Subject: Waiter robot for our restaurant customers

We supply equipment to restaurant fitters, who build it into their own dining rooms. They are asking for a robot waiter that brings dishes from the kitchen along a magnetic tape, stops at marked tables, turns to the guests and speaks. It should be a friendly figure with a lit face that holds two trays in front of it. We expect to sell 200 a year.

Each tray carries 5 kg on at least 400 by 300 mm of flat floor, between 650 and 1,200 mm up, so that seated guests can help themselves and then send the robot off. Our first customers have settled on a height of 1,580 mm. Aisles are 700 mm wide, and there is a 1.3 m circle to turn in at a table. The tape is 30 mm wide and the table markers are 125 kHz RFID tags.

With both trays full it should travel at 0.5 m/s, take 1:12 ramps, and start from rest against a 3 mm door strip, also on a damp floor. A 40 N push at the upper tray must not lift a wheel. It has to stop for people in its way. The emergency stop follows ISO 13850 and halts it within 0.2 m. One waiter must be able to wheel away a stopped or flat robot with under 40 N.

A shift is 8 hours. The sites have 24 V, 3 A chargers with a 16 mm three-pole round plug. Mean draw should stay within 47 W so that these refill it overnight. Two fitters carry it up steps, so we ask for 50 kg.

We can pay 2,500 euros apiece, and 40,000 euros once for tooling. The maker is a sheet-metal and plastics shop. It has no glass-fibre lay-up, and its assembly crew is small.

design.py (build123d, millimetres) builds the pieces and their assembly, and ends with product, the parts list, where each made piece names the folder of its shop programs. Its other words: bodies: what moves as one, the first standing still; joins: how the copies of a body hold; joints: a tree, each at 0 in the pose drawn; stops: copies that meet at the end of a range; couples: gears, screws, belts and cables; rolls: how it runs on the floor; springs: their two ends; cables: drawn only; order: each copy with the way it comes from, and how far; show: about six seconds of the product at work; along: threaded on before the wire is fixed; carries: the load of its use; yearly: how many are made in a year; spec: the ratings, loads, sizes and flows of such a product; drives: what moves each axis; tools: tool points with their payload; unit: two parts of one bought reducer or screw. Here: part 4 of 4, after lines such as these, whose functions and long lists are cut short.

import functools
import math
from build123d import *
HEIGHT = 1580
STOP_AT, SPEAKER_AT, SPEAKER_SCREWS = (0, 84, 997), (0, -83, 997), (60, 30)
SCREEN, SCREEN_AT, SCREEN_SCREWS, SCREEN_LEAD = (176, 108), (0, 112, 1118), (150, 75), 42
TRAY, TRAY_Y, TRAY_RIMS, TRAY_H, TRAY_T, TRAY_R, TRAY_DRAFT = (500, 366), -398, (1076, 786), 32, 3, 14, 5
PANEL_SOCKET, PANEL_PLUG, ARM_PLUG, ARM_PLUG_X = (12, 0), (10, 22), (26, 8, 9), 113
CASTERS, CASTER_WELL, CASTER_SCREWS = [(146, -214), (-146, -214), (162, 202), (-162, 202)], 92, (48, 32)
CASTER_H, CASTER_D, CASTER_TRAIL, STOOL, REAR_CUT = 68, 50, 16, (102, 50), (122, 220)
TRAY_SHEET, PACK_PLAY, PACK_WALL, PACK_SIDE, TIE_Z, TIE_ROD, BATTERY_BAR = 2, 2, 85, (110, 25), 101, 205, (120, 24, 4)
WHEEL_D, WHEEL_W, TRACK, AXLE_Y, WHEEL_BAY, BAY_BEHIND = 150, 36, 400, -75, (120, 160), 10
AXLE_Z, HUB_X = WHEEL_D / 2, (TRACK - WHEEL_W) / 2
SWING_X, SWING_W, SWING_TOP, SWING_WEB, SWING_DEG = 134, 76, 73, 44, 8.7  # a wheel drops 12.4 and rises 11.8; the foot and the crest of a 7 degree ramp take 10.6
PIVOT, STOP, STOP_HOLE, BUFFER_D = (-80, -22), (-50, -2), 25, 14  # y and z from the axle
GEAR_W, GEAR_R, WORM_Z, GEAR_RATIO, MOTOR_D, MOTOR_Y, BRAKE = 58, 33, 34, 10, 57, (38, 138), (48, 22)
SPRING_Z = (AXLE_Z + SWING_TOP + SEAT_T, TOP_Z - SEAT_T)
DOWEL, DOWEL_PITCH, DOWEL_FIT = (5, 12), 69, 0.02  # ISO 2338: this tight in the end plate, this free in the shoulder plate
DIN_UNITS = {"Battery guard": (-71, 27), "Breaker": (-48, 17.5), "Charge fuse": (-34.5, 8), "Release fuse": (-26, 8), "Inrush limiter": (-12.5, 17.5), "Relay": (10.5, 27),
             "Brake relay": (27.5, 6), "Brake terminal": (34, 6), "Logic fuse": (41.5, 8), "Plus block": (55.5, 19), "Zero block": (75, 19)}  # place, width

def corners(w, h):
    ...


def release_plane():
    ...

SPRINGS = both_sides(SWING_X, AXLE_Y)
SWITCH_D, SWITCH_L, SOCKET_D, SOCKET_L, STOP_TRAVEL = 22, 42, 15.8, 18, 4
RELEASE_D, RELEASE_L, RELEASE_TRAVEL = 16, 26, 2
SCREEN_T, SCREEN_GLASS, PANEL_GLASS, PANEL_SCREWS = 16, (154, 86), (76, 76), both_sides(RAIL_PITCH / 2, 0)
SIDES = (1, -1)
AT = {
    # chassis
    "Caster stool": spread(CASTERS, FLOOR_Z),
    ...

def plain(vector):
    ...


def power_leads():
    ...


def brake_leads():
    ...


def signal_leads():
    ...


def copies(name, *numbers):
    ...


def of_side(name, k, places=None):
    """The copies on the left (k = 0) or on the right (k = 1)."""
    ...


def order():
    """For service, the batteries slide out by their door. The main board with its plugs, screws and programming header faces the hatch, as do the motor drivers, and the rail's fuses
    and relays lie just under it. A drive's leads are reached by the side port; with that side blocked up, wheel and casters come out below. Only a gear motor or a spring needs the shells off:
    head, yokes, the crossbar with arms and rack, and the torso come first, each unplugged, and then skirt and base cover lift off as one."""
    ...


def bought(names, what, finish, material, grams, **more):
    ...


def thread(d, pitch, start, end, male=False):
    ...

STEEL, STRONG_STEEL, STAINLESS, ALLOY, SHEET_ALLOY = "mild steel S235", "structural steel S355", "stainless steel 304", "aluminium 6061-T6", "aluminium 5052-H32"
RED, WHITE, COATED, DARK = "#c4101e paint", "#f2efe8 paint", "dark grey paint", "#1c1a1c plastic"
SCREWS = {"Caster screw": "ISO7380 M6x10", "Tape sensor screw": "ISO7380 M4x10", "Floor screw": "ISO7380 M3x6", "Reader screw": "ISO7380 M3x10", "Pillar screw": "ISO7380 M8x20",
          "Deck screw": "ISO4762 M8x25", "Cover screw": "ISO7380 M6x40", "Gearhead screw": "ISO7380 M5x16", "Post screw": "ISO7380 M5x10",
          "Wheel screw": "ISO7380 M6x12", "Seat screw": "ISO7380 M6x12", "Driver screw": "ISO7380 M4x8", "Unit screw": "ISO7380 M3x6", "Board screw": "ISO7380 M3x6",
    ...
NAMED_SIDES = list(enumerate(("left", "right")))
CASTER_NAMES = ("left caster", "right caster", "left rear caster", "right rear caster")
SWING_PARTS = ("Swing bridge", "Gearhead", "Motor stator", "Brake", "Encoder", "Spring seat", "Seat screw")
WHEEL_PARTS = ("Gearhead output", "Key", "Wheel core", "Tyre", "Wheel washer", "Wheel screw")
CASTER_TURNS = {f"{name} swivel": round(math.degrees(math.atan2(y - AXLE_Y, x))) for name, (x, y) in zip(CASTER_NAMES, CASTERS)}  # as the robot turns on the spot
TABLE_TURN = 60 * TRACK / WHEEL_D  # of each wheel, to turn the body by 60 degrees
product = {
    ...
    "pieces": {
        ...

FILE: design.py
        **bought("Release nut", "panel nut M16 x 1", "nickel", "brass C360", 5, threads=[thread(RELEASE_D, 1, (0, 0, 0), (0, 0, 4))]),
        **bought("Plus block", "DIN distribution terminal block 32 A, red", "red plastic", "PA6", 45), **bought("Zero block", "DIN distribution terminal block 32 A, blue", "#2850a0 plastic", "PA6", 45),
        **bought("Main switch", "latching push switch 22 mm, 24 V 20 A", "stainless steel", STAINLESS, 45, threads=[thread(SWITCH_D, 1, (0, 0, 0), (0, 0, -15), True)]),
        **bought("Charge socket", "GX16 panel socket, 3 female contacts, 7 A", "chrome", "zinc", 14, threads=[thread(SOCKET_D, 1, (0, 0, 0), (0, 0, -15), True)]),
        **bought("Stop switch", "emergency stop switch 22 mm, latching, NC, 24 V 6 A", "yellow plastic", "PA6", 45, threads=[thread(SWITCH_D, 1, (0, 0, 0), (0, 0, -15), True)]),
        **bought("Stop button", "emergency stop switch 22 mm, latching, NC, 24 V 6 A", "red plastic", "PA6", 15),
        **bought("Switch nut", "panel nut M22 x 1", "nickel", "brass C360", 8, threads=[thread(SWITCH_D, 1, (0, 0, 0), (0, 0, 4))]),
        **bought("Socket nut", "panel nut for GX16", "nickel", "brass C360", 5, threads=[thread(SOCKET_D, 1, (0, 0, 0), (0, 0, 4))]),
        **bought("Speaker", "oval loudspeaker 8 ohm 5 W", "blackened steel", STEEL, 85, threads=[thread(3, 0.5, (x, y, 0), (x, y, 5)) for x, y in corners(*SPEAKER_SCREWS)]),

        **bought("Screen", "7 inch touch screen 12 V 4 W, serial", DARK, "ABS", 330, threads=[thread(4, 0.7, (x, y, 0), (x, y, 9)) for x, y in corners(*SCREEN_SCREWS)]),
        **bought("Screen glass", "7 inch touch screen 12 V 4 W, serial", "#1c3a5e plastic", "glass", 50),
        **bought("Touch panel", "touch sensor panel 86 x 86, 12 V", "#d8d4cc plastic", "ABS", 70,
                 threads=[*(thread(4, 0.7, (x, y, 0), (x, y, 9)) for x, y in PANEL_SCREWS), thread(8, 1, (*PANEL_SOCKET, 0), (*PANEL_SOCKET, 8))]),
        **bought("Panel plug", "M8 cable plug, 3 poles, IEC 61076-2-104", DARK, "PA6", 6, threads=[thread(8, 1, (0, 0, 0), (0, 0, -6), True)]),
        **bought("Arm plug", "latching wire-to-wire connector pair, 3 poles, on an adhesive foot", DARK, "PA6", 3),
        **bought("Panel glass", "touch sensor panel 86 x 86, 12 V", DARK, "glass", 22),
        "Pivot clip": {"bought": "DIN6799 8"}, "Dowel": {"bought": f"ISO2338 {DOWEL[0]}x{DOWEL[1]}"}, "Reader nut": {"bought": "ISO4032 M3"},
        "Tie rod": {"bought": f"ROD M6x{TIE_ROD}"}, "Bar nut": {"bought": "ISO7040 M6"}, "Stop nut": {"bought": "ISO4035 M6"}, "Standoff": {"bought": "STANDOFF M3x10"},
        **{name: {"bought": "CLINCH M6"} for name in ("Tie nut", "Caster nut")}, **{name: {"bought": "CLINCH M4"} for name in ("Driver nut", "Rail nut")},
        **{name: {"bought": standard} for name, standard in SCREWS.items()},
    },
    "bodies": {
        "frame": ["Bottom plate-1"],
        **{f"{name} swing": [*(f"{part}-{k + 1}" for part in SWING_PARTS), *of_side("Swing arm", k), *of_side("Pivot bush", k), *of_side("Gearhead screw", k)] for k, name in NAMED_SIDES},
        **{f"{name} wheel": [f"{part}-{k + 1}" for part in WHEEL_PARTS] for k, name in NAMED_SIDES},
        **{f"{name} rotor": [f"Motor rotor-{k + 1}"] for k, name in NAMED_SIDES},
        **{name: [f"Caster fork-{n}"] for n, name in enumerate(CASTER_NAMES, 1)},
        **{f"{name} wheel": [f"Caster wheel-{n}"] for n, name in enumerate(CASTER_NAMES, 1)},
        "stop button": ["Stop button-1"], "release button": ["Release button-1"],
    },
    "joins": [
        *([name, "Bottom plate-1", "weld"] for name in copies("Caster stool") + copies("Pivot bracket") + ["Battery tray-1"]),
        *([name, "Mast-1", "weld"] for name in ("Mast foot-1", "Waist plate-1", "Mast cap-1", "Driver panel-1")),
        *([name, "Crossbar-1", "weld"] for name in ("Saddle-1", "Neck post-1", *copies("End plate"))),
        *([name, other, "weld"] for name in copies("Saddle gusset") for other in ("Crossbar-1", "Saddle-1")),
        *([f"{name}-{n}", f"Arm tube-{n}", "weld"] for n in (1, 2) for name in ("Shoulder plate", "Palm bar")),
        *([hanger, band, "weld"] for hanger in copies("Hanger") for band in copies("Tray band")),
        *([rail, hanger, "weld"] for k in (0, 1) for rail in of_side("Side rail", k) for hanger in of_side("Hanger", 1 - k)),
        ["Left hand bracket-1", "Side rail-1", "weld"], ["Right hand bracket-1", "Side rail-3", "weld"],
        ["Tie nut-1", "Battery tray-1", "press"], *([name, f"Caster stool-{k // 4 + 1}", "press"] for k, name in enumerate(copies("Caster nut"))),
        *([name, "Driver panel-1", "press"] for name in copies("Driver nut") + copies("Standoff", 1, 2, 3, 4)),
        *([name, f"End plate-{k // 2 + 1}", "press"] for k, name in enumerate(copies("Dowel"))),
        *([name, "Top deck-1", "press"] for name in copies("Rail nut")), *([name, "Top deck-1", "weld"] for name in copies("Mast nut") + copies("Deck rib")),
        *([name, "Head frame-1", "press"] for name in copies("Standoff", 5, 6, 7, 8)),
        *([name, "Skirt-1", "glue"] for name in copies("Hatch nut") + copies("Cover nut") + copies("Lead clip")), *([name, "Torso-1", "glue"] for name in copies("Yoke nut") + copies("Yoke pad")),
        *([name, "Base cover-1", "glue"] for name in (*copies("Door nut"), *copies("Door pad"), *copies("Port nut"), *copies("Port pad"), "Door seal-1")),
        *([name, "Crossbar-1", "glue"] for name in copies("Arm plug")),
        *([f"{side} yoke tab-1", "Front yoke-1", "glue"] for side in ("Left", "Right")), *([name, "Mast-1", "glue"] for name in copies("Loom clamp")),
        *([name, "Top deck-1", "snap"] for name in copies("Top grommet") + copies("Peg grommet")),
        *([f"{unit}-1", "DIN rail-1", "snap"] for unit in DIN_UNITS),
        *([f"Tube plug-{n + 1}", f"Hanger-{n % 4 + 1}", "press"] for n in range(8)),
        *([f"Sonar sleeve-{n}", other, "press"] for n in (1, 2, 3) for other in ("Base cover-1", f"Sonar-{n}")),
        *([f"Swing arm-{n}", f"Swing bridge-{(n + 1) // 2}", "weld"] for n in (1, 2, 3, 4)), *([f"Pivot bush-{n}", f"Swing arm-{n}", "press"] for n in (1, 2, 3, 4)),
        ["Neck clamp-1", "Neck post-1", "clamp"], ["Neck-1", "Crossbar-1", "glue"], *([f"Panel glass-{n}", f"Touch panel-{n}", "glue"] for n in (1, 2)),
        *([name, "Face shell-1", "glue"] for name in ("Visor-1", "Left strap-1", "Right strap-1", *copies("Upper tab", 1, 2), *copies("Lower tab", 1, 2), *copies("Ear"))),
        *([f"{a}-{k + 1}" if a != "hand" else f"{name.title()} hand-1", f"{b}-{k + 1}", "glue"] for k, name in NAMED_SIDES
          for a, b in (("Left arm shell", "Right arm shell"), ("Arm former", "Arm tube"), ("hand", "Arm tube"), ("hand", "Left arm shell"), ("hand", "Right arm shell"))),
        *([name, f"Tray band-{k // 2 + 1}", "weld"] for k, name in enumerate(copies("Tray bearer"))),
        *([f"Tray-{k // 2 + 1}", name, "rests"] for k, name in enumerate(copies("Tray bearer"))),
    ],
    # Turning the body is no joint of its own: the two wheels run against each other
    "joints": [  # a wheel drops toward its lower stop only where the floor dips
        *({"name": f"{name} suspension", "type": "hinge", "on": "frame", "moves": f"{name} swing", "at": [SIDES[k] * SWING_X, AXLE_Y + PIVOT[0], AXLE_Z + PIVOT[1]], "axis": [1, 0, 0],
           "range": [-SWING_DEG, SWING_DEG]} for k, name in NAMED_SIDES),
        *({"name": f"{name} wheel", "type": "hinge", "on": f"{name} swing", "moves": f"{name} wheel", "at": [SIDES[k] * TRACK / 2, AXLE_Y, AXLE_Z], "axis": [1, 0, 0]} for k, name in NAMED_SIDES),
        *({"name": f"{name} rotor", "type": "hinge", "on": f"{name} swing", "moves": f"{name} rotor", "at": plain(AT["Motor"][k].position), "axis": [0, 1, 0]} for k, name in NAMED_SIDES),
        *({"name": f"{name} swivel", "type": "hinge", "on": "frame", "moves": name, "at": [x, y, CASTER_H - 10], "axis": [0, 0, 1]} for name, (x, y) in zip(CASTER_NAMES, CASTERS)),
        *({"name": f"{name} wheel", "type": "hinge", "on": name, "moves": f"{name} wheel", "at": plain(place.position), "axis": [1, 0, 0]} for name, place in zip(CASTER_NAMES, AT["Caster wheel"])),
        {"name": "emergency stop", "type": "slide", "on": "frame", "moves": "stop button", "at": list(STOP_AT), "axis": [0, -1, 0], "range": [0, STOP_TRAVEL]},
        {"name": "brake release", "type": "slide", "on": "frame", "moves": "release button", "at": plain(release_plane().origin), "axis": plain(-release_plane().z_dir), "range": [0, RELEASE_TRAVEL]},
    ],
    "stops": [*({"joint": f"{name} suspension", "at": end * SWING_DEG, "between": [f"Swing arm-{2 * k + 1}", f"Buffer-{k + 1}"]} for k, name in NAMED_SIDES for end in SIDES),
              {"joint": "emergency stop", "at": STOP_TRAVEL, "between": ["Stop button-1", "Stop switch-1"]},
              {"joint": "brake release", "at": RELEASE_TRAVEL, "between": ["Release button-1", "Release switch-1"]}],
    "couples": [{"follows": f"{name} rotor", "drive": f"{name} wheel", "ratio": GEAR_RATIO, "between": [f"Motor rotor-{k + 1}", f"Gearhead output-{k + 1}"], "unit": True} for k, name in NAMED_SIDES],
    "springs": [{"copy": f"Spring-{k + 1}", "from": [f"{name} swing", [*SPRINGS[k], SPRING_Z[0]]], "to": ["frame", [*SPRINGS[k], SPRING_Z[1]]]} for k, name in NAMED_SIDES],
    # The three-start worm is steep enough to turn back from rest once its brake is open; 100 rpm at the wheel is 0.79 m/s, and with food on board it cruises at 0.5 m/s.
    # Down a ramp, which a marker tag at each end announces, it keeps to 0.3 m/s.
    # Each brake holds 3.2 N m at its wheel: the loaded robot stops from cruising within 0.15 m. It stands on a 1:12 ramp at a tyre friction of 0.27, and on 7 degrees from 0.45.
    # Thrust presses the trailing arms down and takes load off the front casters: loaded and from rest, a 3 mm edge takes 126 N and a 5 mm strip 162 N of the drives' peak 213 N
    "drives": [{"joint": f"{name} wheel", "by": [f"Motor stator-{k + 1}", f"Motor rotor-{k + 1}"], "rated": 4, "peak": 8, "speed": 600, "brake": True} for k, name in NAMED_SIDES],
    "rolls": {"along": [0, -1, 0], "wheels": [*([f"{name} wheel", f"Tyre-{k + 1}"] for k, name in NAMED_SIDES), *([f"{name} wheel", f"Caster wheel-{n}"] for n, name in enumerate(CASTER_NAMES, 1))]},
    "tools": [{"on": f"Tray-{n}", "at": [0, TRAY_Y, rim - TRAY_H + TRAY_T], "payload_kg": 5} for n, rim in enumerate(TRAY_RIMS, 1)],
    "carries": [{"on": [f"Tray-{n}"], "newtons": 50} for n in (1, 2)],
    # 24 V, 20 A: two batteries in series, a 20 A fuse on each plus post -> breaker 16 A -> main switch -> battery guard, which opens at 22 V -> plus block;
    # the return is the zero block, earthed to the chassis. The cables' plugs at the boards, their ring lugs and the terminal boots aren't drawn
    # Charging, 3 A: socket -> fuse 5 A -> breaker, whether the main switch is on or off. Logic, 2 A: plus block -> fuse 5 A -> both converters, and the controller's battery gauge.
    # 24 V drives, 10 A peak: plus block -> relay's first contact -> inrush limiter (6 A into empty capacitors) -> both motor drivers (2.5 mm2); each driver -> its motor (5 mm cable) and encoder (4 mm cable).
    # 24 V brakes, 0.25 A: logic fuse -> relay's second contact -> brake relay, NO -> brake terminal with its suppressor -> both brakes -> zero block; they shut when the stop is pressed or the supply fails.
    # The relay stays closed all shift. The brake relay opens the brakes only once both drivers answer and hold their motors, and shuts them at each table.
    # Brake release, 0.25 A: breaker's battery side -> fuse 1 A -> release button, NO -> brake relay, NC -> both brakes. While it is held the robot is pushed with about 32 N,
    # also with the stop pressed, the main switch off, the logic fuse blown or the guard open.
    # Stop, 12 V, 90 mA: main board -> stop button, NC -> both relays' coils -> a transistor each on the main board; the loop and the charge socket's third pole are also inputs of the controller.
    # At each start the relays are tried in turn: a driver that answers, or volts at the brake terminal, behind an open relay show a welded contact, and the controller then refuses to run.
    # 12 V, 3 A: converter -> main board -> screen, tape sensor, marker reader, touch panels, voice module -> speaker; RS-485, terminated and biased, to drivers and tape sensor.
    # 5 V, 0.3 A: main board's switching regulator -> controller, receiver, three sonars. 5 V, 3 A: converter -> face board, whose three LED groups the main board switches.
    "cables": power_leads() + brake_leads() + signal_leads(),
    "order": order(),
    "show": [{"light": True, "seconds": 0.6}, {"move": {"roll": 700}, "seconds": 2},
             {"move": {"left wheel": TABLE_TURN, "right wheel": -TABLE_TURN, **CASTER_TURNS}, "seconds": 1},
             {"move": {"left suspension": SWING_DEG, "right suspension": SWING_DEG}, "seconds": 0.4}, {"move": {"left suspension": 0, "right suspension": 0}, "seconds": 0.4},
             {"move": {"left wheel": 0, "right wheel": 0, **dict.fromkeys(CASTER_TURNS, 0)}, "seconds": 1}, {"move": {"roll": 0}, "seconds": 1.6}],
    # The watts are a shift's mean: 19 for the electronics, the relay and the idle drivers, and 70 for motors and brakes during two fifths of the time (150 at most); 8 hours take 376 of the batteries' 480 Wh
    "spec": {"size": [None, None, HEIGHT], "grams": 50000, "volts": 24, "watts": 47, "run_hours": 8},
}
